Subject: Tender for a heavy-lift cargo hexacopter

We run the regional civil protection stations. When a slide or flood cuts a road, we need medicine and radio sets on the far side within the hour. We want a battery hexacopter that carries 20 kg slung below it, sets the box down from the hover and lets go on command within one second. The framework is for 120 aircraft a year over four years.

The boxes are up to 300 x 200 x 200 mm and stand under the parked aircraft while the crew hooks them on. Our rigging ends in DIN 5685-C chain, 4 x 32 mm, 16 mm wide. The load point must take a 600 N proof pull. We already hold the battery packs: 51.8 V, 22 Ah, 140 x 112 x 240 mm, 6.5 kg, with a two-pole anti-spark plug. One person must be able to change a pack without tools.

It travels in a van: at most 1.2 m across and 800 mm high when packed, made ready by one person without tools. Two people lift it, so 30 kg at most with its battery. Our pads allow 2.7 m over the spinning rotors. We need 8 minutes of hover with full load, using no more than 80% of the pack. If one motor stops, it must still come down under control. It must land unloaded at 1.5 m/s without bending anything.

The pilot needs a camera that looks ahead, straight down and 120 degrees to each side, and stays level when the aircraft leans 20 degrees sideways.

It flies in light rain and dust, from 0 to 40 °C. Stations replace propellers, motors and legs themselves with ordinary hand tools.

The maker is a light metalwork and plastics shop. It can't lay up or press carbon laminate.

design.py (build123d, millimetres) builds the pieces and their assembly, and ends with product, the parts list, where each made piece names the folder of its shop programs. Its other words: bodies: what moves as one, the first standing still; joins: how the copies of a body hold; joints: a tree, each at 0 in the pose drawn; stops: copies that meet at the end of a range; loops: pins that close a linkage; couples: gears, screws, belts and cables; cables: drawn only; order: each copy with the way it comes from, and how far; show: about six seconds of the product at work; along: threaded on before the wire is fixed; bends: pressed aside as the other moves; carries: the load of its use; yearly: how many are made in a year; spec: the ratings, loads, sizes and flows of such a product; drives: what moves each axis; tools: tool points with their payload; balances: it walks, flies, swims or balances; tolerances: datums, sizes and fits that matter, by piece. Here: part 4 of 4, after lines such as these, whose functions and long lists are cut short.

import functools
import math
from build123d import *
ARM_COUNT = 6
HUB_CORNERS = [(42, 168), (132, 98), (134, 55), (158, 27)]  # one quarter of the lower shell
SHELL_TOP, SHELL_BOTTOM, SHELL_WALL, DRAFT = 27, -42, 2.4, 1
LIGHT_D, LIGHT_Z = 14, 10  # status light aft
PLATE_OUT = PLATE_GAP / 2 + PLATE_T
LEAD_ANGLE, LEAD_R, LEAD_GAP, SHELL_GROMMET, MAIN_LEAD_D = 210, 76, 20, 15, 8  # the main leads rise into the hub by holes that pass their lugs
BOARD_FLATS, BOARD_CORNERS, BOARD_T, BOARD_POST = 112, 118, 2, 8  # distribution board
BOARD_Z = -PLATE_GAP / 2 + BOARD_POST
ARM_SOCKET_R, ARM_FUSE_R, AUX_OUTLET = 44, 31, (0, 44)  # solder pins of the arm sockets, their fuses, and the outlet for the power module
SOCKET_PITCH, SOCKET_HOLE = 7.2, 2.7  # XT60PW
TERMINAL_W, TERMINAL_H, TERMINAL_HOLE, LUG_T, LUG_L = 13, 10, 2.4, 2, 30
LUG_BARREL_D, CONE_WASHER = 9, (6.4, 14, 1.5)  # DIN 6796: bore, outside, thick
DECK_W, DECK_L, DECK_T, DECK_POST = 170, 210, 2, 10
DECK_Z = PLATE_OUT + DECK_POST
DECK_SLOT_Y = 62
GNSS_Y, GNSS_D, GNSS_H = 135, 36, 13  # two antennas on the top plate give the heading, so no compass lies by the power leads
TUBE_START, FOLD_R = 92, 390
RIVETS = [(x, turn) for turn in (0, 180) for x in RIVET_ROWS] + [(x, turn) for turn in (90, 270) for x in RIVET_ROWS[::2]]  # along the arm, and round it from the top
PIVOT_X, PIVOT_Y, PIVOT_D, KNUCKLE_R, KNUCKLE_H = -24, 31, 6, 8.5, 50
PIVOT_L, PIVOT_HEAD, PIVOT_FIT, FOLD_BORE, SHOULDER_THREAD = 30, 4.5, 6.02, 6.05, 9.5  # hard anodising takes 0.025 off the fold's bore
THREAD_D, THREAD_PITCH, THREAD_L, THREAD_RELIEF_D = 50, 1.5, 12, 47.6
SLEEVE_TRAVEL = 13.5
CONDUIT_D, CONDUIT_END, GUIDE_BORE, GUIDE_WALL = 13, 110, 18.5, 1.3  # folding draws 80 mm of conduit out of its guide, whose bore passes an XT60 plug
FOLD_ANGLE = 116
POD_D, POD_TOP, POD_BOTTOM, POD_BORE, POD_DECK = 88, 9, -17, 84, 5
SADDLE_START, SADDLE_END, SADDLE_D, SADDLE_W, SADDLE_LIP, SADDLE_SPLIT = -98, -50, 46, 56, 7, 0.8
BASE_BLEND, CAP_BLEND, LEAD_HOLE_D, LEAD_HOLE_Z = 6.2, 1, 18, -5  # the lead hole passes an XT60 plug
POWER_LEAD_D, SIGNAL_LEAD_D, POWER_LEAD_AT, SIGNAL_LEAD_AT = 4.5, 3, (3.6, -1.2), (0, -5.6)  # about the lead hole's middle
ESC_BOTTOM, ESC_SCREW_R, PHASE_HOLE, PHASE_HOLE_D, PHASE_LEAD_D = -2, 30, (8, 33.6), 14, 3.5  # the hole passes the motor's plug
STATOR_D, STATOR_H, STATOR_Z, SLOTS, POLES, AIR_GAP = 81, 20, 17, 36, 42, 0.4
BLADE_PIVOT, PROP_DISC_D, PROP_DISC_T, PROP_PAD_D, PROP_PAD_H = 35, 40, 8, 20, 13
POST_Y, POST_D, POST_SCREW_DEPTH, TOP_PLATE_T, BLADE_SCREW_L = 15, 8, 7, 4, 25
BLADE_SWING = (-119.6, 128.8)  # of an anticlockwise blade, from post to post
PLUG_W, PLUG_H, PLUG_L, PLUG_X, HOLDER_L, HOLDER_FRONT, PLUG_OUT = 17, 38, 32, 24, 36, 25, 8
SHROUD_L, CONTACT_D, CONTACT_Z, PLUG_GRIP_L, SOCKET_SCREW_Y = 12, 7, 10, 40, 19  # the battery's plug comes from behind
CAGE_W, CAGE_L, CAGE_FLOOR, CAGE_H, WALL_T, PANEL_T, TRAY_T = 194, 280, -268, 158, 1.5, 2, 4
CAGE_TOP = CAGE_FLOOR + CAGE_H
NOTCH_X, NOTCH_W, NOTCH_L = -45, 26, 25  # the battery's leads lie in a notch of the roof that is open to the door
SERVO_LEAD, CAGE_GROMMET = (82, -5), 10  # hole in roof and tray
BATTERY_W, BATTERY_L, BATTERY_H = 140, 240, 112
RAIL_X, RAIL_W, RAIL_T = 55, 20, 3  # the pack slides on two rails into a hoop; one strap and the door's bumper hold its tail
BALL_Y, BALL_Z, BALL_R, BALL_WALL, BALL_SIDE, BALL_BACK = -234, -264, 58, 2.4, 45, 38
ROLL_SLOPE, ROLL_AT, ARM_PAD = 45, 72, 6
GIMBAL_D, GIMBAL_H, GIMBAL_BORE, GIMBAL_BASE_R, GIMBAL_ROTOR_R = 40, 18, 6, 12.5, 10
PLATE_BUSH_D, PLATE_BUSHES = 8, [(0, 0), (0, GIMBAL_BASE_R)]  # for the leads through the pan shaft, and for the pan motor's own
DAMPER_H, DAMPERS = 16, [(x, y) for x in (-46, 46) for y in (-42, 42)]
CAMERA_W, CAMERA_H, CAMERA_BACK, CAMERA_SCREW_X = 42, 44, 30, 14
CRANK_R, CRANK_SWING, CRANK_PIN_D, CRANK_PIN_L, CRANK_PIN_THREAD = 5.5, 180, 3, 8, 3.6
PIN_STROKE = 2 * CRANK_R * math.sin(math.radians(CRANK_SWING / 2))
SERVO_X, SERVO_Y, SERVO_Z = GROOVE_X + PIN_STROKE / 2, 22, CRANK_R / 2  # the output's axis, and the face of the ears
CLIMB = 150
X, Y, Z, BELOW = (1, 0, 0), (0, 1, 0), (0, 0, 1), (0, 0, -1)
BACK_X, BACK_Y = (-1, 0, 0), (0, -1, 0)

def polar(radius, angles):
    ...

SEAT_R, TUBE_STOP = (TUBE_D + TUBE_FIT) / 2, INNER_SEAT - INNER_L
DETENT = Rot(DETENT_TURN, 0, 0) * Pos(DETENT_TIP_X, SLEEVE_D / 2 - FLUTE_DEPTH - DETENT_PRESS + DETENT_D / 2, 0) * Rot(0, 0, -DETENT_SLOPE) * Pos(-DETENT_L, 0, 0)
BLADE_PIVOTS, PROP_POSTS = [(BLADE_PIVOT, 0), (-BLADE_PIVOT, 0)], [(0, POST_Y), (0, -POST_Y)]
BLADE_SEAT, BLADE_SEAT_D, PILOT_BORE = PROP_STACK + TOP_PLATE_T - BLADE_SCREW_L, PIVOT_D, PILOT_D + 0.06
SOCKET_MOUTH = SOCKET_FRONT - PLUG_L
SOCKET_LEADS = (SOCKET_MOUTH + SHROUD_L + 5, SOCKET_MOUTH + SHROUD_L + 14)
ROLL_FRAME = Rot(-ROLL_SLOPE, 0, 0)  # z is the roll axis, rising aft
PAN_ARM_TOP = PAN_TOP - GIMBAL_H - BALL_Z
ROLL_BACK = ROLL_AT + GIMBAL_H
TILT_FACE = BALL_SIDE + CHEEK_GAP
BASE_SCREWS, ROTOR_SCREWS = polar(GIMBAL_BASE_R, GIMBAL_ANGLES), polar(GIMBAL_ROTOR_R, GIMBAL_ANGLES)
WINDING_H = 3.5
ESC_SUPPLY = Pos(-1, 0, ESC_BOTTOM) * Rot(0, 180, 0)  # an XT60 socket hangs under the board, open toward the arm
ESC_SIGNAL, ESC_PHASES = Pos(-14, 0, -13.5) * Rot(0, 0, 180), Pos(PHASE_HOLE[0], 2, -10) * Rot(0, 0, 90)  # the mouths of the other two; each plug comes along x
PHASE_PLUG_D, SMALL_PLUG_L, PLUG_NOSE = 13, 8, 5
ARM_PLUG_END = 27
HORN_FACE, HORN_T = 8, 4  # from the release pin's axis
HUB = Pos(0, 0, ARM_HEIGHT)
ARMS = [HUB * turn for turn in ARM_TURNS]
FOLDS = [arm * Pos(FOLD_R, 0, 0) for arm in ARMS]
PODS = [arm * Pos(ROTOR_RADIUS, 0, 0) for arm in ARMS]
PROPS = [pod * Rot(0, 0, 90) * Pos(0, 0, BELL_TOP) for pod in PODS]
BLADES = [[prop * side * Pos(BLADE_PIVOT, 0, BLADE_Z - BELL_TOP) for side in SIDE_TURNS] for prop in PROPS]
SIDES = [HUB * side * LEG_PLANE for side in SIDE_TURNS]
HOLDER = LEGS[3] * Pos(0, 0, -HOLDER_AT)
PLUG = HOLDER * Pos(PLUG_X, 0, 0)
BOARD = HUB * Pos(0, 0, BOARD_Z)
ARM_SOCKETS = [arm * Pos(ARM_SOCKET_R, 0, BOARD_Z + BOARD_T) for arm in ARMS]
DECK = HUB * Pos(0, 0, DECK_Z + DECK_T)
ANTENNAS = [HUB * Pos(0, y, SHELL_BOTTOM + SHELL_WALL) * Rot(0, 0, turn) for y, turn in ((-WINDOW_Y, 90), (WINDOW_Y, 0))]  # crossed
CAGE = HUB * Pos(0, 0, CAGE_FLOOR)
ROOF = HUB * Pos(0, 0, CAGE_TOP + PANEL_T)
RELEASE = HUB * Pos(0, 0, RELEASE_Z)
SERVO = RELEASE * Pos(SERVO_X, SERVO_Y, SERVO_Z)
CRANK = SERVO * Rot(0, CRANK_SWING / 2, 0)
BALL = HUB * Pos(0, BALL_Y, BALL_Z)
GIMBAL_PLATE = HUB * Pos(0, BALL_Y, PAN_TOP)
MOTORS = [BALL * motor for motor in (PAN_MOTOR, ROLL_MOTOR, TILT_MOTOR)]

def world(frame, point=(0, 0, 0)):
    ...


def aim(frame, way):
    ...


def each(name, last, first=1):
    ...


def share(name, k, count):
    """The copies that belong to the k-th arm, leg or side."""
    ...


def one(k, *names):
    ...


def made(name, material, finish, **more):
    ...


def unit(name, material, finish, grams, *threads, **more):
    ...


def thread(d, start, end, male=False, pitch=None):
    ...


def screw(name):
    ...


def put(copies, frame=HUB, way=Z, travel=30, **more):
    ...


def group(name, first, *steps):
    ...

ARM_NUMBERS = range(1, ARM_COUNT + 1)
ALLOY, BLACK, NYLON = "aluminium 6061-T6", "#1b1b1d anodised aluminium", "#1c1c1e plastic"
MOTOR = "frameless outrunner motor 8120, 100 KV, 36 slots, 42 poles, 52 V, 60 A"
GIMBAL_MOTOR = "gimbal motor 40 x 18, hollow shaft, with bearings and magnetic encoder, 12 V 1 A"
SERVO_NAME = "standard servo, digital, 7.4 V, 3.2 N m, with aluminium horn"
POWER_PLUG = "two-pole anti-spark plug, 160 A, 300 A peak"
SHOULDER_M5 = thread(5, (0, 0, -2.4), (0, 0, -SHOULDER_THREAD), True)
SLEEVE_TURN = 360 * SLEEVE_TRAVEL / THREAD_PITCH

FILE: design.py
PIECES = {
    **made("Lower plate", ALLOY, BLACK), **made("Top plate", ALLOY, BLACK), **made("Root clamp", ALLOY, BLACK),
    **made("Lower shell", "PC-ABS V0", NYLON), **made("Canopy", "ABS", "#c4202c paint"), **made("Canopy gasket", "foam", "black rubber"),  # the gasket is EPDM sponge
    **made("Root seal", "rubber EPDM", "black rubber"), **made("Power board", "FR4", "green plastic"), **made("Terminal guard", "PA12", NYLON),
    **made("Deck", "phenolic laminate", NYLON),
    **made("Inner tube", ALLOY, BLACK), **made("Outer tube", ALLOY, BLACK), **made("Outer socket", ALLOY, BLACK), **made("Arm clip", "PA6-GF30", NYLON),
    **made("Detent wire", "stainless spring steel 301", "stainless steel", flexible=True), **made("Lead anchor", "PA12", NYLON), **made("Lead guide", "PA12", NYLON),
    **made("Inner socket", ALLOY, BLACK, threads=[thread(THREAD_D, (-THREAD_L, 0, 0), (0, 0, 0), True, THREAD_PITCH)]),
    **made("Lock sleeve", ALLOY, BLACK, threads=[thread(THREAD_D, (-THREAD_L, 0, 0), (0, 0, 0), False, THREAD_PITCH)]),
    **made("Pod base", ALLOY, BLACK), **made("Pod cap", ALLOY, BLACK), **made("Pod cover", "PC-ABS V0", NYLON), **made("Tube plug", "rubber EPDM", "black rubber"),
    **made("Bearing tube", ALLOY, "aluminium"), **made("Shaft spacer", ALLOY, "aluminium"), **made("Motor bell", ALLOY, BLACK),
    **made("Motor shaft", "stainless steel 420", "stainless steel"), **made("Prop hub", "aluminium 7075-T6", BLACK), **made("Prop plate", ALLOY, BLACK), **made("Blade bush", "aluminium 7075-T6", "aluminium"),
    **made("Blade CW", "PPS-GF40", "#4a4b4e plastic"), **made("Blade CCW", "PPS-GF40", "#4a4b4e plastic"),
    **made("Leg socket", ALLOY, BLACK), **made("Leg", "aluminium 7075-T6", BLACK), **made("Skid", ALLOY, BLACK), **made("Skid cap", "rubber EPDM", "black rubber"),
    **made("Upper rung", "PA12", NYLON), **made("Lower rung", "PA12", NYLON), **made("Skid tee", "PA12", NYLON), **made("Plug holder", "PA12", NYLON),
    **made("Tray", ALLOY, BLACK), **made("Corner post", "aluminium 6063-T6", BLACK), **made("Side panel", ALLOY, BLACK), **made("End panel", ALLOY, BLACK), **made("Cage roof", ALLOY, BLACK),
    **made("Door", ALLOY, BLACK), **made("Battery hoop", "PA12", NYLON),
    **made("Release housing", ALLOY, BLACK), **made("Release pin", "stainless steel 303", "stainless steel"),
    **made("Camera bracket", ALLOY, BLACK), **made("Gimbal plate", ALLOY, BLACK),
    **made("Pan arm", "PA12", NYLON), **made("Camera yoke", "PA12", NYLON), **made("Camera ball", "PA12", NYLON), **made("Camera back", "PA12", NYLON),
    **{name: screw(size) for size, names in {
        "ISO4762 M2.5x6": ["Short motor screw"], "ISO4762 M2.5x10": ["Motor screw"], "ISO4762 M2.5x12": ["Cheek screw"],
        "ISO4762 M3x6": ["Board screw", "Deck screw", "Camera screw", "Canopy screw", "Shell screw"], "ISO4762 M3x12": ["Cover screw"],
        "ISO4762 M4x10": ["Locating screw", "Pan stop screw"], "ISO4762 M4x12": ["Leg socket screw"], "ISO4762 M4x14": ["Pod clamp screw", "Prop screw", "Leg pinch screw"],
        "ISO4762 M4x60": ["Root bolt"], "ISO4762 M6x12": ["Terminal screw"],
        "ISO7380 M3x6": ["Panel screw"], "ISO7380 M3x8": ["Servo screw", "Bracket screw", "Tube screw"], "ISO7380 M3x10": ["Post screw", "Plate screw"], "ISO7380 M3x12": ["Clip screw"],
        "ISO7380 M4x6": ["Clocking screw"], "ISO10642 M4x12": ["Release screw"], "ISO7380 M4x30": ["Leg bolt"], "ISO7380 M4x35": ["Rung bolt"], "ISO7380 M5x10": ["Shaft screw"], "ISO7380 M5x30": ["Tray bolt"],
        "ISO7089 M4": ["Rung washer"], "ISO7089 M5": ["Tray washer"], "ISO7089 M6": ["Lug washer"],
        "ISO10511 M4": ["Leg nut", "Rung nut", "Pan stop nut"], "ISO7040 M5": ["Tray nut"], "TAPPING 2.9x13": ["Rung screw", "Tee screw", "Holder screw", "Hoop screw"], "TAPPING 2.9x9.5": ["Back screw", "Socket screw"]}.items() for name in names},
    "Clinch nut": {"bought": "CLINCH M4"}, "Sheet nut": {"bought": "CLINCH M3"}, "Sleeve O-ring": {"bought": "ORING 44x1.5"},
    "Canopy washer": {"bought": "NYLON M3", "finish": NYLON}, "Tube pin": {"bought": "ISO2338 4x8"},
    "Tilt axle": unit("ground pin 6 f7 x 22, chamfered", "hardened steel", "blackened steel", 4.8),
    "Blade washer": unit("plastic plain thrust washer 6.2 x 20 x 1.5, thickness 0/-0.05", "PA6", NYLON, 0.6),
    "Socket rivet": unit("blind rivet 3.2 x 8, dome, aluminium, grip 3.5 to 5", "aluminium AlMg3.5, steel mandrel", BLACK, 0.41, set=True),
    "Wave washer": unit("wave spring washer for bearing 6001, 27.6 x 23 x 0.3, 40 N", "spring steel", "bright steel", 0.43, flexible=True),
    "Disc spring": unit("disc spring DIN 2093 C, 12.5 x 6.2 x 0.35, 151 N", "stainless spring steel 301", "stainless steel", 0.25, flexible=True),
    "Crank pin": unit("headless screw with shank ISO 2342 M3 x 8, 45H", "hardened steel", "blackened steel", 0.4, thread(3, (0, 0, 0), (0, 0, CRANK_PIN_THREAD), True)),
    "Bearing outer ring": {"bought": "BEARING 6001"}, "Bearing inner ring": {"bought": "BEARING 6001"},
    "Idler outer ring": {"bought": "BEARING 686"}, "Idler inner ring": {"bought": "BEARING 686"},
    "Fold pivot": unit("shoulder screw 6 x 30, M5, ISO 7379, stainless", "stainless steel 304", "stainless steel", 10.4, SHOULDER_M5),
    "Blade screw": unit("shoulder screw 6 x 25, M5, ISO 7379, 12.9", "alloy steel 12.9", "blackened steel", 9.3, SHOULDER_M5),
    "Fold bush": unit("sintered bronze bush 6 x 10 x 10", "sintered bronze", "bronze", 3.4),
    "Conical washer": unit("conical spring washer DIN 6796 M6, 6.4 x 14 x 1.5, flat at 8.6 kN", "spring steel", "zinc steel", 1.4),  # drawn pressed flat
    "Release bush": unit("wrapped composite bush 6 x 8 x 6", "mild steel strip with sintered bronze and PTFE lining", "tin-plated steel", 0.99),
    "Thrust washer": unit("large washer ISO 7093 M5, 15 x 1", "stainless steel 304", "stainless steel", 1.2),
    "Door screw": unit("captive panel screw M3, spring-loaded, self-clinching, knurled knob 10.6 x 8", "stainless steel, aluminium knob", "blackened steel", 2.4, thread(3, (0, 0, -WALL_T), (0, 0, -6), True)),
    **{name: unit(f"male-female hexagon standoff M3 x {length} + 6, 5.5 across flats, brass", "brass", "brass", 2, thread(3, (0, 0, 0), (0, 0, -6), True), thread(3, (0, 0, length), (0, 0, length - 6)))
       for name, length in (("Board post", BOARD_POST), ("Deck post", DECK_POST))},
    "Stator": unit(MOTOR, "laminated silicon steel, copper", "copper", 340), "Magnet ring": unit(MOTOR, "steel ring with neodymium magnets", "#1b1b1d paint", 135),
    "Speed controller": unit("potted FOC speed controller, 14S 60 V, 80 A, 120 A peak, CAN and PWM, with sockets", "aluminium, FR4, potting", "#1f5a34 plastic", 95),
    "Power terminal": unit("board power terminal M6, 13 x 13, 250 A", "tinned brass", "tin", 12, thread(6, (0, 0, TERMINAL_H), (0, 0, TERMINAL_H - 8.5))),
    "Cable lug": unit("crimp cable lug 16 mm2, M6", "tinned copper", "tin", 8),
    "Arm socket": unit("XT60PW board socket, 60 A", "PA6, gilt brass", "yellow plastic", 4), **dict.fromkeys(("Arm plug", "Pod plug"), unit("XT60 cable plug, 60 A", "PA6, gilt brass", "yellow plastic", 4)),
    "Phase plug": unit("keyed three-pole motor plug, 60 A", "PA6, gilt brass", "yellow plastic", 4), "Signal plug": unit("keyed four-pole signal plug with latch, 1 A", "PA6, tinned brass", "white plastic", 0.5),
    "Battery socket": unit(POWER_PLUG + ", male", "PA6, gilt copper", "#e0d020 plastic", 22), "Battery plug": unit(POWER_PLUG + ", female", "PA6, gilt copper", NYLON, 22),
    "Battery": unit("lithium polymer battery 14S 51.8 V 22 Ah 25C, with fuse, protection board and thermistor", "lithium pouch cells", "#232427 plastic", 6500),
    "Battery strap": unit("battery strap 20 mm with buckle", "fabric", "black fabric", 20), "Door bumper": unit("self-adhesive foam pad 80 x 30 x 20", "foam", "black rubber", 3),  # drawn squeezed
    "Battery rail": unit("self-adhesive nylon glide strip 240 x 20 x 3", "PA6", NYLON, 16.4),
    **{name: unit(f"rubber grommet {CAGE_GROMMET - 4} x {CAGE_GROMMET} x {wall}", "rubber EPDM", "black rubber", 0.8) for name, wall in (("Roof grommet", PANEL_T), ("Tray grommet", TRAY_T))},
    "Shell grommet": unit(f"rubber grommet {MAIN_LEAD_D} x {SHELL_GROMMET} x {SHELL_WALL}, slit to open over a lead", "rubber EPDM", "black rubber", 1.2),
    "Lead trim": unit(f"rubber edge channel for {PANEL_T} mm sheet, 60 long", "rubber EPDM", "black rubber", 1.2),
    "Phase bush": unit(f"nylon cable bush for a {PHASE_HOLE_D} mm hole, slit to open over a lead", "PA6", NYLON, 0.35), "Plate bush": unit(f"nylon cable bush for an {PLATE_BUSH_D} mm hole", "PA6", NYLON, 0.1),
    "Flight controller": unit("flight controller with three inertial sensors and barometer, 5 V 3 W", "aluminium case", "#303236 paint", 75),
    "Power module": unit("power module, 14S to 5 V 5 A, 7.4 V 4 A and 12 V 5 A", "aluminium case", BLACK, 70),
    "CAN hub": unit("CAN and throttle hub, 8 ports, 5 V", "ABS", NYLON, 30), "Radio": unit("control and video radio, 12 V 8 W, with fan", "aluminium case", "#303236 paint", 95),
    "Positioning unit": unit("dual-antenna GNSS receiver with heading output, 5 V 1 W", "aluminium case", "#303236 paint", 28),
    "Positioning antenna": unit("active multi-band GNSS patch antenna 36 x 13, self-adhesive, 3.3 V 0.1 W", "ABS, ceramic", "white plastic", 26), "Antenna": unit("flat 2.4 GHz antenna, self-adhesive", "ABS", NYLON, 8),
    "Status light": unit("status LED module 14 mm, 5 V 0.5 W", "PC", "clear", 4),
    "Servo case": unit(SERVO_NAME, "glass-filled PA6", NYLON, 62), "Servo horn": unit(SERVO_NAME, "aluminium", "aluminium", 4, thread(3, (0, HORN_FACE - SERVO_Y, -CRANK_R), (0, HORN_FACE + HORN_T - SERVO_Y, -CRANK_R))),
    "Gimbal stator": unit(GIMBAL_MOTOR, "aluminium, steel, copper", BLACK, 42, *[thread(2.5, (x, y, 0), (x, y, 5)) for x, y in BASE_SCREWS]),
    "Gimbal rotor": unit(GIMBAL_MOTOR, "aluminium, steel, magnets", BLACK, 26, *[thread(2.5, (x, y, GIMBAL_H), (x, y, GIMBAL_H - 5)) for x, y in ROTOR_SCREWS]),
    "Gimbal controller": unit("three-axis gimbal controller, 12 V 3 A", "ABS", NYLON, 15),
    "Damper": unit("gimbal damper 17 x 16, M3 stud and tapped hole", "silicone, steel inserts", "black rubber", 5, thread(3, (0, 0, 0), (0, 0, -5), True), thread(3, (0, 0, DAMPER_H), (0, 0, DAMPER_H - 6))),
    "Camera block": unit("4K zoom camera block with inertial sensor, 12 V 4 W", "aluminium, glass", "#3a0d14 plastic", 140, *[thread(3, (x, CAMERA_BACK, 0), (x, CAMERA_BACK - 6, 0)) for x in (-CAMERA_SCREW_X, CAMERA_SCREW_X)]),
    "Lens window": unit("coated glass window 42 x 2", "glass", "clear", 7),
    "Chain": unit("link chain DIN5685-C 4 x 32, 3 links, 100 kg, zinc-plated", "mild steel", "zinc steel", 25),
    "Sling": unit("four-leg wire rope sling 3 mm with ring, 100 kg", "steel wire rope", "#55534a paint", 40, prop=True),
    "Crate": unit("cargo crate, 20 kg with its contents", "plywood", "#4d523c paint", 19900, prop=True),
    "Crate straps": unit("crate lashing straps with buckle", "fabric", "#26281f plastic", 60, prop=True),
}


def blades(k):
    return share("Blade CW" if k % 2 else "Blade CCW", (k + 1) // 2, 2)


def unlocked(k):
    """An arm folds with its sleeve unscrewed and its blades laid along the tube."""
    return {f"sleeve {k}.turn": SLEEVE_TURN, f"blade {k}a": 90, f"blade {k}b": -90}


def hinge(name, on, moves, frame, point=(0, 0, 0), way=Z, **more):
    return {"name": name, "type": "hinge", "on": on, "moves": moves, "at": world(frame, point), "axis": aim(frame, way), **more}


# Every screw in a tapped hole takes medium thread locker, but for the two thumb screws of the door and those named next.
# Canopy screws, shell screws and cover screws come with a dry nylon patch (DIN 267-28) and go in dry, as the liquid cracks their ABS and PC-ABS wells.
BODIES, JOINTS, JOINS, DRIVES, STOPS, COUPLES = {"frame": ["Lower plate-1"]}, [], [], [], [], []
for k, fold, pod in zip(ARM_NUMBERS, FOLDS, PODS):
    after, swing = k % ARM_COUNT + 1, sorted(end * (-1) ** k for end in BLADE_SWING)
    BODIES[f"arm {k}"] = one(k, "Outer socket", "Fold bush", "Lead guide", "Outer tube", "Pod base", "Tube plug", "Phase bush", "Pod cap", "Clocking screw", "Pod cover", "Bearing tube", "Wave washer", "Stator") \
        + one(k, "Speed controller", "Pod plug", "Signal plug", "Phase plug") + share("Tube pin", k, 2) + share("Pod clamp screw", k, 4) + share("Cover screw", k, 3) + share("Tube screw", k, 4) + share("Bearing outer ring", k, 2)
    BODIES[f"sleeve {k}"] = one(k, "Lock sleeve", "Sleeve O-ring")
    BODIES[f"rotor {k}"] = one(k, "Motor bell", "Magnet ring", "Motor shaft", "Shaft spacer", "Thrust washer", "Shaft screw", "Prop hub", "Prop plate") \
        + share("Bearing inner ring", k, 2) + share("Prop screw", k, 4) + share("Plate screw", k, 2) + share("Blade screw", k, 2) + share("Blade washer", k, 4) + share("Disc spring", k, 4)
    JOINTS += [  # all arms are swung most of the way before any goes into its neighbour's clip
        hinge(f"fold {k}", "frame", f"arm {k}", fold, (PIVOT_X, PIVOT_Y, 0), range=[0, FOLD_ANGLE], after={**unlocked(k), **unlocked(after), f"fold {after}": 90}, holds_by=one(k, "Lock sleeve", "Inner socket")),
        {**hinge(f"sleeve {k}", f"arm {k}", f"sleeve {k}", fold, way=X), "type": "turn-slide", "range": {"turn": [0, SLEEVE_TURN], "slide": [0, SLEEVE_TRAVEL]}, "holds_by": one(k, "Detent wire", "Lock sleeve")},
        hinge(f"rotor {k}", f"arm {k}", f"rotor {k}", pod)]
    for side, blade, eye, root, washer in zip("ab", blades(k), share("Blade bush", k, 2), BLADES[k - 1], share("Blade washer", k, 4)[1::2]):
        BODIES[f"blade {k}{side}"] = [blade, eye]
        JOINS.append([blade, eye, "overmould"])
        JOINTS.append(hinge(f"blade {k}{side}", f"rotor {k}", f"blade {k}{side}", root, range=swing, holds_by=[washer, blade]))
        STOPS += [{"joint": f"blade {k}{side}", "at": end, "between": [blade, f"Prop hub-{k}"]} for end in swing]
    STOPS += [{"joint": f"fold {k}", "at": 0, "between": one(k, "Outer socket", "Inner socket")}, {"joint": f"fold {k}", "at": FOLD_ANGLE, "between": [f"Outer tube-{k}", f"Arm clip-{after}"]}]
    COUPLES.append({"follows": f"sleeve {k}.slide", "drive": f"sleeve {k}.turn", "ratio": THREAD_PITCH / 360, "between": one(k, "Lock sleeve", "Inner socket")})  # a union nut across the fold
    DRIVES.append({"joint": f"rotor {k}", "by": one(k, "Stator", "Magnet ring"), "rated": 2.5, "peak": 4.8, "speed": 28800, "brake": False})
    JOINS += [[*one(k, a, b), how] for a, b, how in (
        ("Inner tube", "Inner socket", "glue"), ("Lead anchor", "Inner socket", "glue"), ("Detent wire", "Inner socket", "glue"),
        ("Pod plug", "Speed controller", "press"), ("Signal plug", "Speed controller", "press"), ("Phase plug", "Speed controller", "press"),
        ("Outer tube", "Outer socket", "glue"), ("Fold bush", "Outer socket", "press"), ("Pod base", "Outer tube", "clamp"), ("Pod cap", "Outer tube", "clamp"),
        ("Stator", "Bearing tube", "glue"), ("Magnet ring", "Motor bell", "glue"), ("Motor shaft", "Motor bell", "press"), ("Arm plug", "Arm socket", "press"),
        ("Tube plug", "Outer tube", "press"), ("Phase bush", "Pod base", "press"))]
    JOINS += [[part, f"{host}-{k}", "glue"] for name, count, host in (("Shaft screw", 1, "Motor shaft"), ("Blade screw", 2, "Prop hub")) for part in share(name, k, count)]  # thread locker
    JOINS += [[f"Root seal-{k}", f"Inner tube-{k}", "press"], [f"Arm socket-{k}", "Power board-1", "solder"]]
    JOINS += [[part, f"Motor shaft-{k}", "press"] for part in share("Bearing inner ring", k, 2)] + [[f"Bearing outer ring-{2 * k - 1}", f"Bearing tube-{k}", "glue"]]
    JOINS += [[pin, f"Outer socket-{k}", "glue"] for pin in share("Tube pin", k, 2)] + [[rivet, f"Inner tube-{k}", "stake"] for rivet in share("Socket rivet", k, len(RIVETS))]

BODIES |= {
    "pan arm": ["Pan arm-1", "Gimbal rotor-1", "Gimbal stator-2", *each("Motor screw", 3), *each("Motor screw", 9, 7)],
    "yoke": ["Camera yoke-1", "Gimbal rotor-2", "Gimbal rotor-3", "Tilt axle-1", "Idler inner ring-1", *each("Motor screw", 6, 4), *each("Cheek screw", 3)],
    "ball": [*one(1, "Camera ball", "Camera back", "Camera block", "Lens window", "Idler outer ring"), "Gimbal stator-3", *each("Short motor screw", 6, 4), *each("Camera screw", 2), *each("Back screw", 2)],
    "crank": ["Servo horn-1", "Crank pin-1"], "pin": ["Release pin-1"], "load": one(1, "Chain", "Sling", "Crate", "Crate straps")}
JOINTS += [
    hinge("camera pan", "frame", "pan arm", BALL, range=[-150, 150]),
    hinge("camera roll", "pan arm", "yoke", BALL * ROLL_FRAME, range=[-40, 40]),
    hinge("camera tilt", "yoke", "ball", BALL, way=X, range=[-30, 90]),
    hinge("release", "frame", "crank", SERVO, way=BACK_Y, range=[0, CRANK_SWING]),
    {**hinge("release pin", "frame", "pin", RELEASE, way=X, range=[0, PIN_STROKE]), "type": "slide"},
    {**hinge("load", "frame", "load", RELEASE, way=BELOW, range=[0, CLIMB]), "type": "slide", "comes_out": True, "after": {"release": CRANK_SWING}, "holds_by": ["Release pin-1", "Chain-1"]}]
DRIVES += [{"joint": f"camera {axis}", "by": one(n, "Gimbal stator", "Gimbal rotor"), "rated": 0.06, "peak": 0.1, "speed": 60} for n, axis in enumerate(("pan", "roll", "tilt"), 1)]
DRIVES += [{"joint": "release", "by": ["Servo case-1", "Servo horn-1"], "rated": 1.0, "peak": 3.2, "speed": 375}]
TAPED = one(1, "Flight controller", "Power module", "CAN hub", "Radio", "Positioning unit")
JOINS += [[nut, "Lower plate-1", "press"] for nut in each("Clinch nut", 24)] + [[nut, sheet, "press"] for n, sheet in enumerate(("Cage roof-1", "Gimbal plate-1"), 1) for nut in share("Sheet nut", n, 4)]
JOINS += [[part, "Deck-1", "glue"] for part in TAPED]  # double-sided foam tape, whose thickness is left out
JOINS += [[part, sheet, "glue"] for name, sheet in (("Antenna", "Lower shell-1"), ("Positioning antenna", "Top plate-1")) for part in each(name, 2)]
JOINS += [[part, "Release housing-1", "press"] for part in each("Release bush", 3)] + [[part, sheet, "press"] for name, sheet in (("Door screw", "Door-1"), ("Plate bush", "Gimbal plate-1")) for part in each(name, 2)]
JOINS += [[part, "Power board-1", "solder"] for part in each("Power terminal", 2)] + [[part, "Tray-1", "glue"] for part in each("Battery rail", 2)]
JOINS += [[part, "Lower shell-1", "snap"] for part in each("Shell grommet", 4)]
JOINS += [["Battery strap-1", "Battery-1", "tie"]]  # buckled round battery and tray
for n in range(1, 5):
    side = (n + 1) // 2
    JOINS += [[part, f"Leg-{n}", "clamp"] for part in one(n, "Leg socket", "Skid tee") + one(side, "Upper rung", "Lower rung")]
    JOINS += [[f"Skid tee-{n}", f"Skid-{side}", "clamp"], [f"Skid cap-{n}", f"Skid-{side}", "press"]]
JOINS += [["Plug holder-1", "Leg-4", "clamp"]] + [[*one(1, a, b), how] for a, b, how in (
    ("Status light", "Lower shell", "glue"), ("Canopy gasket", "Lower shell", "glue"),
    ("Battery plug", "Battery socket", "press"),  # like the arm plugs, it holds by its sprung contacts and is pulled by hand
    ("Lead trim", "Cage roof", "glue"), ("Door bumper", "Door", "glue"), ("Roof grommet", "Cage roof", "snap"), ("Tray grommet", "Tray", "snap"),
    ("Gimbal controller", "Gimbal plate", "glue"), ("Lens window", "Camera ball", "glue"), ("Idler outer ring", "Camera ball", "glue"), ("Tilt axle", "Camera yoke", "glue"),
    ("Sling", "Chain", "linked"), ("Sling", "Crate", "linked"), ("Crate straps", "Crate", "tie"))]


# ---- Order of assembly
def per_arm(name, count, frames, way, travel):
    return [put(share(name, k, count), frame, way, travel) for k, frame in zip(ARM_NUMBERS, frames)]


def arm_steps(k, fold, pod):
    """The arm's loom, made up in its conduit, goes in with the anchor; the pod is plugged up on the arm, and its cover goes on last."""
    upper, lower = ([f"Bearing outer ring-{n}", f"Bearing inner ring-{n}"] for n in (2 * k - 1, 2 * k))
    rivets, pins = share("Socket rivet", k, len(RIVETS)), share("Tube pin", k, 2)
    rows = [put([name for name, (_, turn) in zip(rivets, RIVETS) if turn == row], fold * Rot(row, 0, 0), Z, 15) for row in range(0, 360, 90)]
    return [
        put(f"Inner socket-{k}", fold, X, 60), *rows, put(f"Lead anchor-{k}", fold, X, 50), put(f"Detent wire-{k}", fold * DETENT, X, 15),
        group(f"outer arm {k}", f"Outer socket-{k}", put(f"Fold bush-{k}", travel=20), put(f"Outer tube-{k}", fold, X, 60), put(f"Lead guide-{k}", fold, BACK_X, 80), put(pins[0], travel=15), put(pins[1], way=BELOW, travel=15)),
        group(f"sleeve {k}", f"Lock sleeve-{k}", put(f"Sleeve O-ring-{k}", fold, BACK_X)),
        put(f"@outer arm {k}", fold, X, 50), put(f"Fold pivot-{k}", travel=50), put(f"@sleeve {k}", fold, X, 420),
        put(f"Arm clip-{k}", fold, BACK_Y), put(share("Clip screw", k, 2), fold, BACK_Y, 20),
        group(f"stem {k}", f"Bearing tube-{k}", put(upper, way=BELOW, travel=40), put(f"Shaft spacer-{k}", way=BELOW), put(lower, way=BELOW), put(f"Stator-{k}", travel=40)),
        group(f"bell {k}", f"Motor bell-{k}", put(f"Motor shaft-{k}", travel=50), put(f"Magnet ring-{k}", way=BELOW, travel=40)),
        group(f"pod {k}", f"Pod base-{k}", put(f"Tube plug-{k}", fold, BACK_X, 70), put(f"Phase bush-{k}"), put(f"Wave washer-{k}"), put(f"@stem {k}"), put(share("Tube screw", k, 4), way=BELOW, travel=40), put(f"@bell {k}", travel=50),
              put(f"Thrust washer-{k}", way=BELOW), put(f"Shaft screw-{k}", way=BELOW, travel=40)),
        put(f"@pod {k}", fold, X, 60), put(f"Clocking screw-{k}", way=BELOW, travel=15), put(f"Pod cap-{k}"), put(share("Pod clamp screw", k, 4)),
        group(f"controller {k}", f"Speed controller-{k}", put(f"Pod plug-{k}", pod, BACK_X, 12), put(f"Signal plug-{k}", pod, BACK_X, 12), put(f"Phase plug-{k}", pod, Y, 12)),
        put(f"@controller {k}", way=BELOW), put(f"Pod cover-{k}", way=BELOW), put(share("Cover screw", k, 3), way=BELOW, travel=40),
        {"put": [f"Arm plug-{k}"], "path": [[round(length * v, 2) for v in aim(fold, way)] for way, length in ((X, 9), (Z, 14), (BACK_X, 20), (Z, 60))]}]


def propeller_steps(k):
    """The propeller is stacked upside down on the shoulders of its two screws, which pilot every loose part."""
    washers, springs = share("Blade washer", k, 4), share("Disc spring", k, 4)
    moulded = [group(blade, eye, put(blade)) for blade, eye in zip(blades(k), share("Blade bush", k, 2))]
    stack = [springs[1::2], springs[0::2], washers[1::2], [f"@{blade}" for blade in blades(k)], washers[0::2], f"Prop hub-{k}"]
    return [*moulded, group(f"propeller {k}", f"Prop plate-{k}", put(share("Blade screw", k, 2), travel=40), *[put(layer, way=BELOW, travel=45) for layer in stack], put(share("Plate screw", k, 2))),
            put(f"@propeller {k}"), put(share("Prop screw", k, 4), travel=50)]


def gear_steps(side, frame):
    legs = share("Leg", side, 2)
    steps = [put(legs, frame, BELOW, 60), put(share("Leg pinch screw", side, 2) + share("Leg bolt", side, 2), frame, X, 40), *[put(nut, frame, BACK_X, 12) for nut in share("Leg nut", side, 2)]]
    if side == 2:
        steps += [put("Plug holder-1", frame, BELOW, 560), put("Holder screw-1", frame, Y)]
    steps += [put(f"Upper rung-{side}", frame, BELOW, 400), put(f"Lower rung-{side}", frame, BELOW, 190)]
    for n, out, back in ((2 * side - 1, BACK_Y, Y), (2 * side, Y, BACK_Y)):
        head, tail = share("Rung washer", n, 2)
        steps += [put(head, frame, out, 10), put([f"Rung bolt-{n}", f"Rung screw-{n}", f"Rung screw-{n + 4}"], frame, out, 40), put(tail, frame, back, 15), put(f"Rung nut-{n}", frame, back, 15)]
    tees, caps = share("Skid tee", side, 2), share("Skid cap", side, 2)
    return steps + [group(f"skid {side}", f"Skid-{side}", put(tees[0], frame, BACK_Y, 220), put(tees[1], frame, Y, 220), put(caps[0], frame, BACK_Y, 60), put(caps[1], frame, Y, 60)),
                    put(f"@skid {side}", frame, BELOW, 50), put(share("Tee screw", side, 6), frame, X, 20)]


def motor(n):
    return one(n, "Gimbal stator", "Gimbal rotor")


ROLL = BALL * ROLL_FRAME
ORDER = [
    {"put": ["Lower plate-1"]}, put(each("Clinch nut", 24), way=BELOW, travel=10), group("shell", "Lower shell-1", put(each("Antenna", 2), travel=80)), put("@shell", way=BELOW, travel=70), put(each("Shell screw", 4), way=BELOW),
    put("Status light-1", way=Y), put(each("Shell grommet", 4), travel=75), *[put(share("Leg socket", n, 2), frame, BELOW, 40) for n, frame in enumerate(SIDES, 1)], put(each("Leg socket screw", 16), travel=70),
    put(each("Board post", 4), travel=70),
    group("board", "Power board-1", put(each("Power terminal", 2) + each("Arm socket", 6))),
    put("@board", travel=60), put(each("Board screw", 4), travel=60), put("Terminal guard-1", travel=40), *[put(each(name, 2), travel=50) for name in ("Cable lug", "Lug washer", "Conical washer", "Terminal screw")],
    # A jig holds the twelve clamp halves by their bolt holes, and gives way to the bolts one by one.
    *per_arm("Root seal", 1, ARMS, X, 15), put(each("Root clamp", 12)[0::2], travel=60), *per_arm("Inner tube", 1, ARMS, X, 90), put(each("Root clamp", 12)[1::2]),
    put("Top plate-1"), put(each("Root bolt", 24), travel=70), put(each("Locating screw", 6)),
    *[step for n, frame in enumerate(SIDES, 1) for step in gear_steps(n, frame)],
    *[step for k, fold, pod in zip(ARM_NUMBERS, FOLDS, PODS) for step in arm_steps(k, fold, pod)],
    group("servo", "Servo case-1", put("Servo horn-1", way=BACK_Y), put("Crank pin-1", way=BACK_Y)),
    group("release", "Release housing-1", *[put(bush, way=BACK_X, travel=45) for bush in each("Release bush", 3)[::-1]], put("Release pin-1", way=X, travel=90), put("@servo", way=Y), put(each("Servo screw", 4), way=Y, travel=40)),
    group("camera", "Camera back-1", put("Camera block-1", way=BACK_Y), put(each("Camera screw", 2), way=Y, travel=40)),
    group("ball", "Camera ball-1", put(motor(3), way=X), put(each("Short motor screw", 6, 4), way=BACK_X, travel=90), put(["Idler outer ring-1", "Idler inner ring-1"], way=BACK_X),
          put("Lens window-1", way=BACK_Y), put("@camera", way=Y, travel=110), put(each("Back screw", 2), way=Y)),
    group("gimbal", "Gimbal plate-1", put(share("Sheet nut", 2, 4), way=BELOW, travel=10), put("Pan stop screw-1", way=BELOW), put("Pan stop nut-1"),
          put(each("Plate bush", 2)), put(motor(1), way=BELOW), put(each("Short motor screw", 3)), put("Gimbal controller-1"), put(each("Damper", 4)),
          put("Pan arm-1", way=BELOW), put(each("Motor screw", 3), way=BELOW), put(motor(2), ROLL, BELOW), put(each("Motor screw", 9, 7), ROLL, Z),
          put("Camera yoke-1", ROLL, BELOW), put(each("Motor screw", 6, 4), ROLL, BELOW), put("@ball", ROLL, BELOW, 110), put(each("Cheek screw", 3), way=X), put("Tilt axle-1", way=BACK_X)),
    group("roof", "Cage roof-1", put(share("Sheet nut", 1, 4), way=BELOW, travel=10), put("Lead trim-1", way=Y)),
    group("cage", "Tray-1", put("@release", way=BELOW), put(each("Release screw", 5)), put(each("Battery rail", 2)), put("Tray grommet-1"), put(each("Corner post", 4)), put(each("Post screw", 4), way=BELOW),
          put("Battery hoop-1", travel=170), put(each("Hoop screw", 4), way=BELOW),
          put("Side panel-1", way=BACK_X), put(share("Panel screw", 1, 4), way=BACK_X), put("Side panel-2", way=X), put(share("Panel screw", 2, 4), way=X),
          put("End panel-1", way=BACK_Y), put(share("Panel screw", 3, 4), way=BACK_Y), put("@roof"), put(each("Post screw", 8, 5)), put("Roof grommet-1"),
          put("Camera bracket-1"), put(each("Bracket screw", 4)), put("@gimbal", way=BELOW, travel=160), put(each("Bracket screw", 8, 5))),
    put("@cage", way=BELOW, travel=600), put(each("Tray bolt", 4), way=BELOW, travel=40), put(each("Tray washer", 4), travel=12), put(each("Tray nut", 4), travel=12),
    put(each("Deck post", 4)), put("Deck-1"), put(each("Deck screw", 4)), put(TAPED + each("Positioning antenna", 2)), put("Canopy gasket-1", travel=50), put("Canopy-1", travel=80), put(each("Canopy washer", 6), travel=60), put(each("Canopy screw", 6), travel=60),
    *[step for k in ARM_NUMBERS for step in propeller_steps(k)],
    put("Battery socket-1", HOLDER, Y, 40), put("Socket screw-1", HOLDER, X, 15), put("Battery-1", way=Y, travel=280), {"put": ["Battery strap-1"], "in_place": "threaded"},
    group("door", "Door-1", put("Door bumper-1", way=BACK_Y)), put("@door", way=(0, 0.2, 1), travel=15, turn={"at": world(CAGE, (0, CAGE_L / 2, 0)), "axis": X, "angle": -12}),
    put(each("Door screw", 2), way=Y), put("Battery plug-1", HOLDER, BACK_Y, 35),
    {"put": ["Chain-1"], "in_place": "threaded"}, {"put": ["Sling-1"], "in_place": "threaded"}, put("Crate-1", way=BELOW), {"put": ["Crate straps-1"], "in_place": "tied"}]


# ---- Cables
# Rails: 51.8 V from the battery (22 Ah, 550 A, with its own fuse), through the anti-spark plug (the isolator) and 6 AWG leads to the power board: 110 A in loaded hover, 300 A for seconds.
#   51.8 V, fused at 60 A for each arm, to its speed controller (80 A) by two 12 AWG leads with an XT60 plug at each end: 18 A in hover, 50 A peak; the stator's three 14 AWG leads plug in there.
#   51.8 V, fused at 5 A, to the power module, which gives 5 V 5 A (flight controller, CAN hub, positioning unit, status light), 7.4 V 4 A (release servo) and 12 V 5 A (radio and its fan, gimbal).
# Signals: flight controller to CAN hub, and a throttle and CAN lead from there to each speed controller, which senses its rotor by the windings; there are no brakes.
#   Coaxial leads join the positioning unit to its two antennas, and the radio to its two. A pair and a signal lead go to the release servo, and to the gimbal controller.
#   The gimbal controller drives the pan motor below it, and through the hollow shafts the roll and tilt motors, with their encoders, and the camera. The video lead comes back that way to the radio.
#   Stop: disarming by radio stops the motors; pulling the battery plug cuts every drive.
def cable(d, finish, *runs):
    """Each run is a body, a frame, and points in that frame with the way that the cable heads there."""
    return {"d": d, "finish": finish, "through": [[body, world(frame, point), aim(frame, way)] for body, frame, *points in runs for point, way in points]}


COIL_START, COIL_R, COIL_PITCH, COIL_TURNS = FOLD_R + CONDUIT_END + 30, 14, 65, 3  # 130 mm of slack in each lead, beyond the conduit


def along_arm(k, arm, y, z):
    """From the hub to the conduit's free end."""
    return [("frame", arm, *[((x, y, z), X) for x in (TUBE_START - 4, FOLD_R + TUBE_STOP, FOLD_R - 8)]), (f"arm {k}", arm, *[((FOLD_R + x, y, z), X) for x in (12, CONDUIT_END)])]


def through_arm(k, arm, pod, angle, at_plug, end):
    """A lead runs in the conduit, lies coiled in the outer tube, and goes through the tube plug to its socket on the speed controller."""
    quarters = [math.radians(angle + 90 * n) for n in range(4 * COIL_TURNS + 1)]
    coil = [((COIL_START + COIL_PITCH * n / 4, COIL_R * math.cos(a), COIL_R * math.sin(a)), (COIL_PITCH / math.tau / COIL_R, -math.sin(a), math.cos(a))) for n, a in enumerate(quarters)]
    return [*along_arm(k, arm, *polar(2.6, [angle])[0]), (f"arm {k}", arm, *coil),
            (f"arm {k}", pod, *[((x, at_plug[0], LEAD_HOLE_Z + at_plug[1]), X) for x in (SADDLE_END - 15, SADDLE_END + 8)]), (f"arm {k}", pod * end[0], (end[1], BACK_X))]


RED, DARK, GREY = "red rubber", "black rubber", "grey rubber"
CABLES = []
for k, arm, pod in zip(ARM_NUMBERS, ARMS, PODS):
    # Corrugated nylon conduit, tied to its leads at the hub end. It guards them from the tube's end, the rivets and the fold;
    # it is stiff enough to push itself back through the guide as the arm opens, and bends no tighter than 39 mm, well clear of the faces.
    CABLES.append(cable(CONDUIT_D, NYLON, *along_arm(k, arm, 0, 0)))
    for s, angle, finish in ((1, 330, RED), (-1, 210, DARK)):
        pin = (ARM_PLUG_END, s * SOCKET_PITCH / 2, 4.2)
        CABLES.append(cable(POWER_LEAD_D, finish, ("frame", ARM_SOCKETS[k - 1], (pin, X)), *through_arm(k, arm, pod, angle, (s * POWER_LEAD_AT[0], POWER_LEAD_AT[1]), (ESC_SUPPLY, pin))))
    lane = 10 + 4 * k
    CABLES.append(cable(SIGNAL_LEAD_D, GREY, ("frame", HUB, ((-38, lane, DECK_Z + 11), X), ((-28, lane, DECK_Z + 1), BELOW)), ("frame", arm, ((56, 0, 12), X)),
                        *through_arm(k, arm, pod, 90, SIGNAL_LEAD_AT, (ESC_SIGNAL, (SMALL_PLUG_L, 0, 0)))))
    CABLES += [cable(PHASE_LEAD_D, DARK, (f"arm {k}", pod * ESC_PHASES, ((SMALL_PLUG_L, -x, 0), X)), (f"arm {k}", pod * Pos(*PHASE_HOLE, 0), ((x, 0, POD_TOP - POD_DECK), Z), ((x, 0, STATOR_Z - WINDING_H), Z)))
               for x in (-PHASE_LEAD_D - 0.2, 0, PHASE_LEAD_D + 0.2)]

LEADS = HUB * Rot(0, 0, LEAD_ANGLE)
LUG_Z = BOARD_Z + BOARD_T + TERMINAL_H + LUG_BARREL_D / 2
BATTERY_TOP = CAGE_FLOOR + RAIL_T + BATTERY_H
for s, outlet, finish in zip((-1, 1), SOCKET_LEADS, (DARK, RED)):
    y, x = s * LEAD_GAP / 2, NOTCH_X + 4.5 * s
    CABLES.append(cable(MAIN_LEAD_D, finish, ("frame", LEADS, ((LUG_L, y, LUG_Z), X), ((LEAD_R - 24, y, LUG_Z), X), ((LEAD_R, y, LUG_Z - 24), BELOW), ((LEAD_R, y, SHELL_BOTTOM), BELOW), ((LEAD_R + 24, y + 20, SHELL_BOTTOM - 30), (0.7, 0.7, 0))),
                        ("frame", PLUG, ((-14, 32 + 4 * s, 44), X), ((0, outlet, PLUG_H / 2), BELOW))))
    CABLES.append(cable(MAIN_LEAD_D, finish, ("frame", HUB, ((x, BATTERY_L / 2 - 6, BATTERY_TOP), Z), ((x, CAGE_L / 2 - NOTCH_L / 2, CAGE_TOP), Z), ((x - 10, 95, CAGE_TOP + 30), (-0.5, -1, 0)), ((x - 52, 35, CAGE_TOP + 20 + 5 * s), (-1, -1, 0))),
                        ("frame", PLUG, ((0, SOCKET_MOUTH - PLUG_GRIP_L, CONTACT_Z * s), Y))))
SIGNALS = HUB * Rot(0, 0, 180 - LEAD_ANGLE)


def down_from_deck(start, hole, s):
    """From the power module, through a slot in the deck and out by a grommet in the shell."""
    return [("frame", DECK, ((-38, start + 1.2 * s, 9), X), ((-28, start + 1.2 * s, -1), BELOW), ((20, start - 8 + 1.2 * s, -20), X)),
            ("frame", SIGNALS, ((LEAD_R, hole + 1.2 * s, -20), BELOW), ((LEAD_R, hole + 1.2 * s, SHELL_BOTTOM - 5), BELOW))]


def through_gimbal(x, y):
    """From the pan shaft to the inner end of the tilt shaft, at its own place in the bundle."""
    return [("frame", GIMBAL_PLATE, ((x, y, -1), BELOW)), ("pan arm", BALL, ((x, y, PAN_ARM_TOP - 4), BELOW)),
            ("pan arm", ROLL * Pos(x, 0, 0), ((0, -57, ROLL_BACK + 2), (0, 0.7, 0.7)), ((0, -40, ROLL_BACK + 7 - y), Y), ((0, -8, ROLL_BACK + 7 - y), Y), ((0, -y, ROLL_BACK - 1), BELOW)),
            ("yoke", ROLL * Pos(0, x, y), ((0, 0, ROLL_AT - 2), BELOW), ((9, 0, 61.7), (1, 0, -0.15)), ((31.2, 0, 54), (0.87, 0, -0.5)), ((46, 0, 42), (0.67, 0, -0.74)), ((53, 0, 8), BELOW), ((TILT_FACE - 1, 0, 0), BACK_X)),
            ("ball", ROLL * Pos(0, x, y), ((TILT_FACE - GIMBAL_H + 1, 0, 0), BACK_X))]


def to_camera(x, y):
    return [*through_gimbal(x, y), ("ball", ROLL, ((CAMERA_W / 2, x, y), BACK_X))]

for s, finish in ((1, RED), (-1, DARK)):  # each unit's supply is a pair of cores
    d, fine = 1.2 * s, 0.65 * s
    controller = lambda x, z: ("frame", GIMBAL_PLATE, ((x, 18, PANEL_T + z), BACK_Y))
    CABLES += [
        cable(2.2, finish, ("frame", BOARD, ((AUX_OUTLET[0] + 2 * s, AUX_OUTLET[1], BOARD_T + 6), Z)), ("frame", DECK, ((-28, -4 + d, -3), Z), ((-38, -4 + d, 8), BACK_X))),
        cable(2, finish, ("frame", DECK, ((-38, -45 + d, 9), X), ((-22, -42 + d, 9), X))),
        cable(2, finish, ("frame", DECK, ((-38, -36 + d, 12), X), ((-22, -36 + d, 22), X), ((22, -30 + d, 22), X), ((37, -26 + d, 10), X))),
        cable(2, finish, ("frame", DECK, ((-38, 44 + d, 8), X), ((-22, 40 + d, 9), X))),
        cable(2, finish, ("frame", DECK, ((d, -47.2, 7), BACK_Y), ((d, -54, 7), BACK_Y))),
        cable(1.5, finish, ("frame", DECK, ((d, 47.2, 9), Y), ((d, DECK_SLOT_Y - 7, -1), BELOW)), ("frame", HUB, ((d, 70, LIGHT_Z), Y), ((d, HUB_CORNERS[0][1] - 9, LIGHT_Z), Y))),
        cable(2, finish, *down_from_deck(-24, -LEAD_GAP / 2, s), ("frame", ROOF, ((10 + d, -130, 8), BACK_Y), ((d, BALL_Y + 66, 0), (0, -1, -1))), ("frame", GIMBAL_PLATE, ((d, 38, PANEL_T + 5), BACK_Y))),
        cable(2, finish, *down_from_deck(-14, LEAD_GAP / 2, s), ("frame", ROOF * Pos(0, d, 0), ((*SERVO_LEAD, 4), BELOW)), ("frame", CAGE * Pos(0, d, 0), ((*SERVO_LEAD, -TRAY_T - 2), BELOW)),
              ("frame", SERVO, ((47, 8, d), Y), ((30.3, 23, d), BACK_X))),
        cable(1.2, finish, controller(fine, 3), ("frame", GIMBAL_PLATE, ((fine, GIMBAL_BASE_R, 0), BELOW))),  # pan motor
        cable(1.2, finish, controller(5 * fine, 3), ("frame", GIMBAL_PLATE, ((fine, 2, -1), BELOW)), ("pan arm", BALL, ((fine, 2, PAN_ARM_TOP - 4), BELOW)),
              ("pan arm", ROLL, ((fine, -50, ROLL_BACK - 3), Y), ((fine, -GIMBAL_D / 2, ROLL_BACK - 3), Y))),  # roll motor
        cable(1.2, finish, controller(3 * fine, 5), *through_gimbal(fine, 0.65), ("ball", MOTORS[2], ((fine, -GIMBAL_BASE_R / 2, -4.5), BACK_Y), ((fine, -GIMBAL_BASE_R, 0), Z))),  # tilt motor
        cable(1.2, finish, controller(fine, 7), *to_camera(2 * fine, -0.65))]
CABLES += [  # signals: radio, antennas, video, gimbal and release
    cable(3, GREY, ("frame", DECK, ((22, 6, 9), X), ((37, 6, 9), X))),
    cable(2, GREY, ("frame", DECK, ((37, -30, 5), BACK_X), ((28, -30, -2), BELOW)), ("frame", HUB, ((6, -62, 8), BACK_Y)), ("frame", ANTENNAS[0], ((14, 0, 6), BELOW))),
    cable(2, GREY, ("frame", DECK, ((37, 30, 5), BACK_X), ((28, 30, -2), BELOW)), ("frame", HUB, ((12, 66, 8), Y)), ("frame", ANTENNAS[1], ((12, -6, 6), BELOW))),
    cable(2, GREY, ("frame", DECK, ((0, -98, 5), BACK_Y)), ("frame", HUB, ((0, GNSS_D / 2 - GNSS_Y, PLATE_OUT + 7), BACK_Y))),
    cable(2, GREY, ("frame", DECK, ((6, -54, 10), Y), ((6, -48, 20), Z), ((6, -36, 26), Y), ((6, 50, 24), Y), ((0, 100, 4), Y)), ("frame", HUB, ((0, GNSS_Y - GNSS_D / 2, PLATE_OUT + 7), Y))),
    cable(1.2, GREY, ("frame", DECK, ((37, -17, 9), BACK_X), ((29, -17, -1), BELOW)), ("frame", SIGNALS, ((LEAD_R - 2, -LEAD_GAP / 2, -20), BELOW), ((LEAD_R - 2, -LEAD_GAP / 2, SHELL_BOTTOM - 5), BELOW)),
          ("frame", ROOF, ((6, -130, 8), BACK_Y), ((-4, BALL_Y + 66, 0), (0, -1, -1))), ("frame", GIMBAL_PLATE, ((-4, 36, PANEL_T + 12), BACK_Y), ((-1, 12, PANEL_T + 12), BACK_Y)), *to_camera(0, -0.65)),
    cable(2, GREY, ("frame", DECK, ((22, -22, 9), X), ((30, -22, -1), BELOW)), ("frame", SIGNALS, ((LEAD_R + 2, -LEAD_GAP / 2, -20), BELOW), ((LEAD_R + 2, -LEAD_GAP / 2, SHELL_BOTTOM - 5), BELOW)),
          ("frame", ROOF, ((14, -130, 8), BACK_Y), ((4, BALL_Y + 66, 0), (0, -1, -1))), ("frame", GIMBAL_PLATE, ((4, 38, PANEL_T + 5), BACK_Y))),
    cable(1.5, GREY, ("frame", DECK, ((22, -12, 9), X), ((30, -12, -1), BELOW)), ("frame", SIGNALS, ((LEAD_R + 2, LEAD_GAP / 2, -20), BELOW), ((LEAD_R + 2, LEAD_GAP / 2, SHELL_BOTTOM - 5), BELOW)),
          ("frame", ROOF * Pos(1.6, 0, 0), ((*SERVO_LEAD, 4), BELOW)), ("frame", CAGE * Pos(1.6, 0, 0), ((*SERVO_LEAD, -TRAY_T - 2), BELOW)), ("frame", SERVO, ((49, 8, -3), Y), ((30.3, 23, -3), BACK_X)))]


def rotors(turns):
    return {f"rotor {k}": round(360 * turns) * (-1) ** k for k in ARM_NUMBERS}


UNLOCKED = {joint: value for k in ARM_NUMBERS for joint, value in unlocked(k).items()}

# Hub and top plate share each blade's pull, so both holes of each are close fits; each pair is cut in one set-up and gauged
PIVOT_POSITION = 0.04
TOLERANCES = {
    "Prop hub": {"general": "ISO 2768-mK", "datums": [[PROP_DISC_D / 2 + 5, 0, 0], [0, 0, PROP_DISC_T / 2]],
                 "features": [{"at": [x, y, PROP_PAD_H - 1], "d": BLADE_SEAT_D, "position": PIVOT_POSITION} for x, y in BLADE_PIVOTS]},
    "Prop plate": {"general": "ISO 2768-mK", "datums": [[0, 0, 0], *[[x, y, TOP_PLATE_T / 2] for x, y in BLADE_PIVOTS]],
                   "features": [{"at": [x, y, TOP_PLATE_T / 2], "d": PIVOT_FIT, "size": "H7", "position": PIVOT_POSITION} for x, y in BLADE_PIVOTS]}}

product = {
    "name": "Heavy-lift cargo hexacopter",
    "yearly": 120,
    "pieces": PIECES,
    "bodies": BODIES,
    "joins": JOINS,
    "joints": JOINTS,
    "stops": STOPS,
    "couples": COUPLES,
    "bends": [one(k, "Detent wire", "Lock sleeve") for k in ARM_NUMBERS],
    "loops": [{"between": ["pin", "crank"], "type": "slot", "at": world(CRANK, (0, 5 - SERVO_Y, -CRANK_R)), "axis": [0, 1, 0], "along": [0, 0, 1]}],
    "drives": DRIVES,
    "tools": [{"on": "Release pin-1", "at": world(RELEASE), "payload_kg": 20}],
    "balances": True,
    "cables": CABLES,
    "order": ORDER,
    "tolerances": TOLERANCES,
    "carries": [{"on": ["Release pin-1"], "newtons": 200}],
    "show": [
        {"move": UNLOCKED, "seconds": 0.7},
        {"move": {f"fold {k}": FOLD_ANGLE for k in ARM_NUMBERS}, "seconds": 1},
        {"move": {f"fold {k}": 0 for k in ARM_NUMBERS}, "seconds": 1},
        {"move": dict.fromkeys(UNLOCKED, 0), "seconds": 0.7},
        {"move": {**rotors(2.3), "camera pan": 60, "camera roll": 20}, "seconds": 1.2, "steady": True},
        {"move": {**rotors(4.6), "camera pan": 0, "camera roll": 0, "camera tilt": 85}, "seconds": 1.2, "steady": True},
        {"move": {**rotors(5.4), "release": CRANK_SWING}, "seconds": 0.4, "steady": True},
        {"move": {**rotors(7.3), "load": CLIMB}, "seconds": 1, "steady": True}],
    "spec": {"grams": 22500, "volts": 51.8, "watts": 5700,
             "loads": [{"on": "Release pin-1", "newtons": 600, "way": [0, 0, -1], "at": world(RELEASE)}, {"on": "Prop hub-1", "newtons": 147, "way": [0, 0, 1], "at": world(PROPS[0])}],
             "work": [{"drive": "release", "by": "motor", "out": "release pin", "travel": round(PIN_STROKE), "newtons": 165, "rated": 1000}]},
}
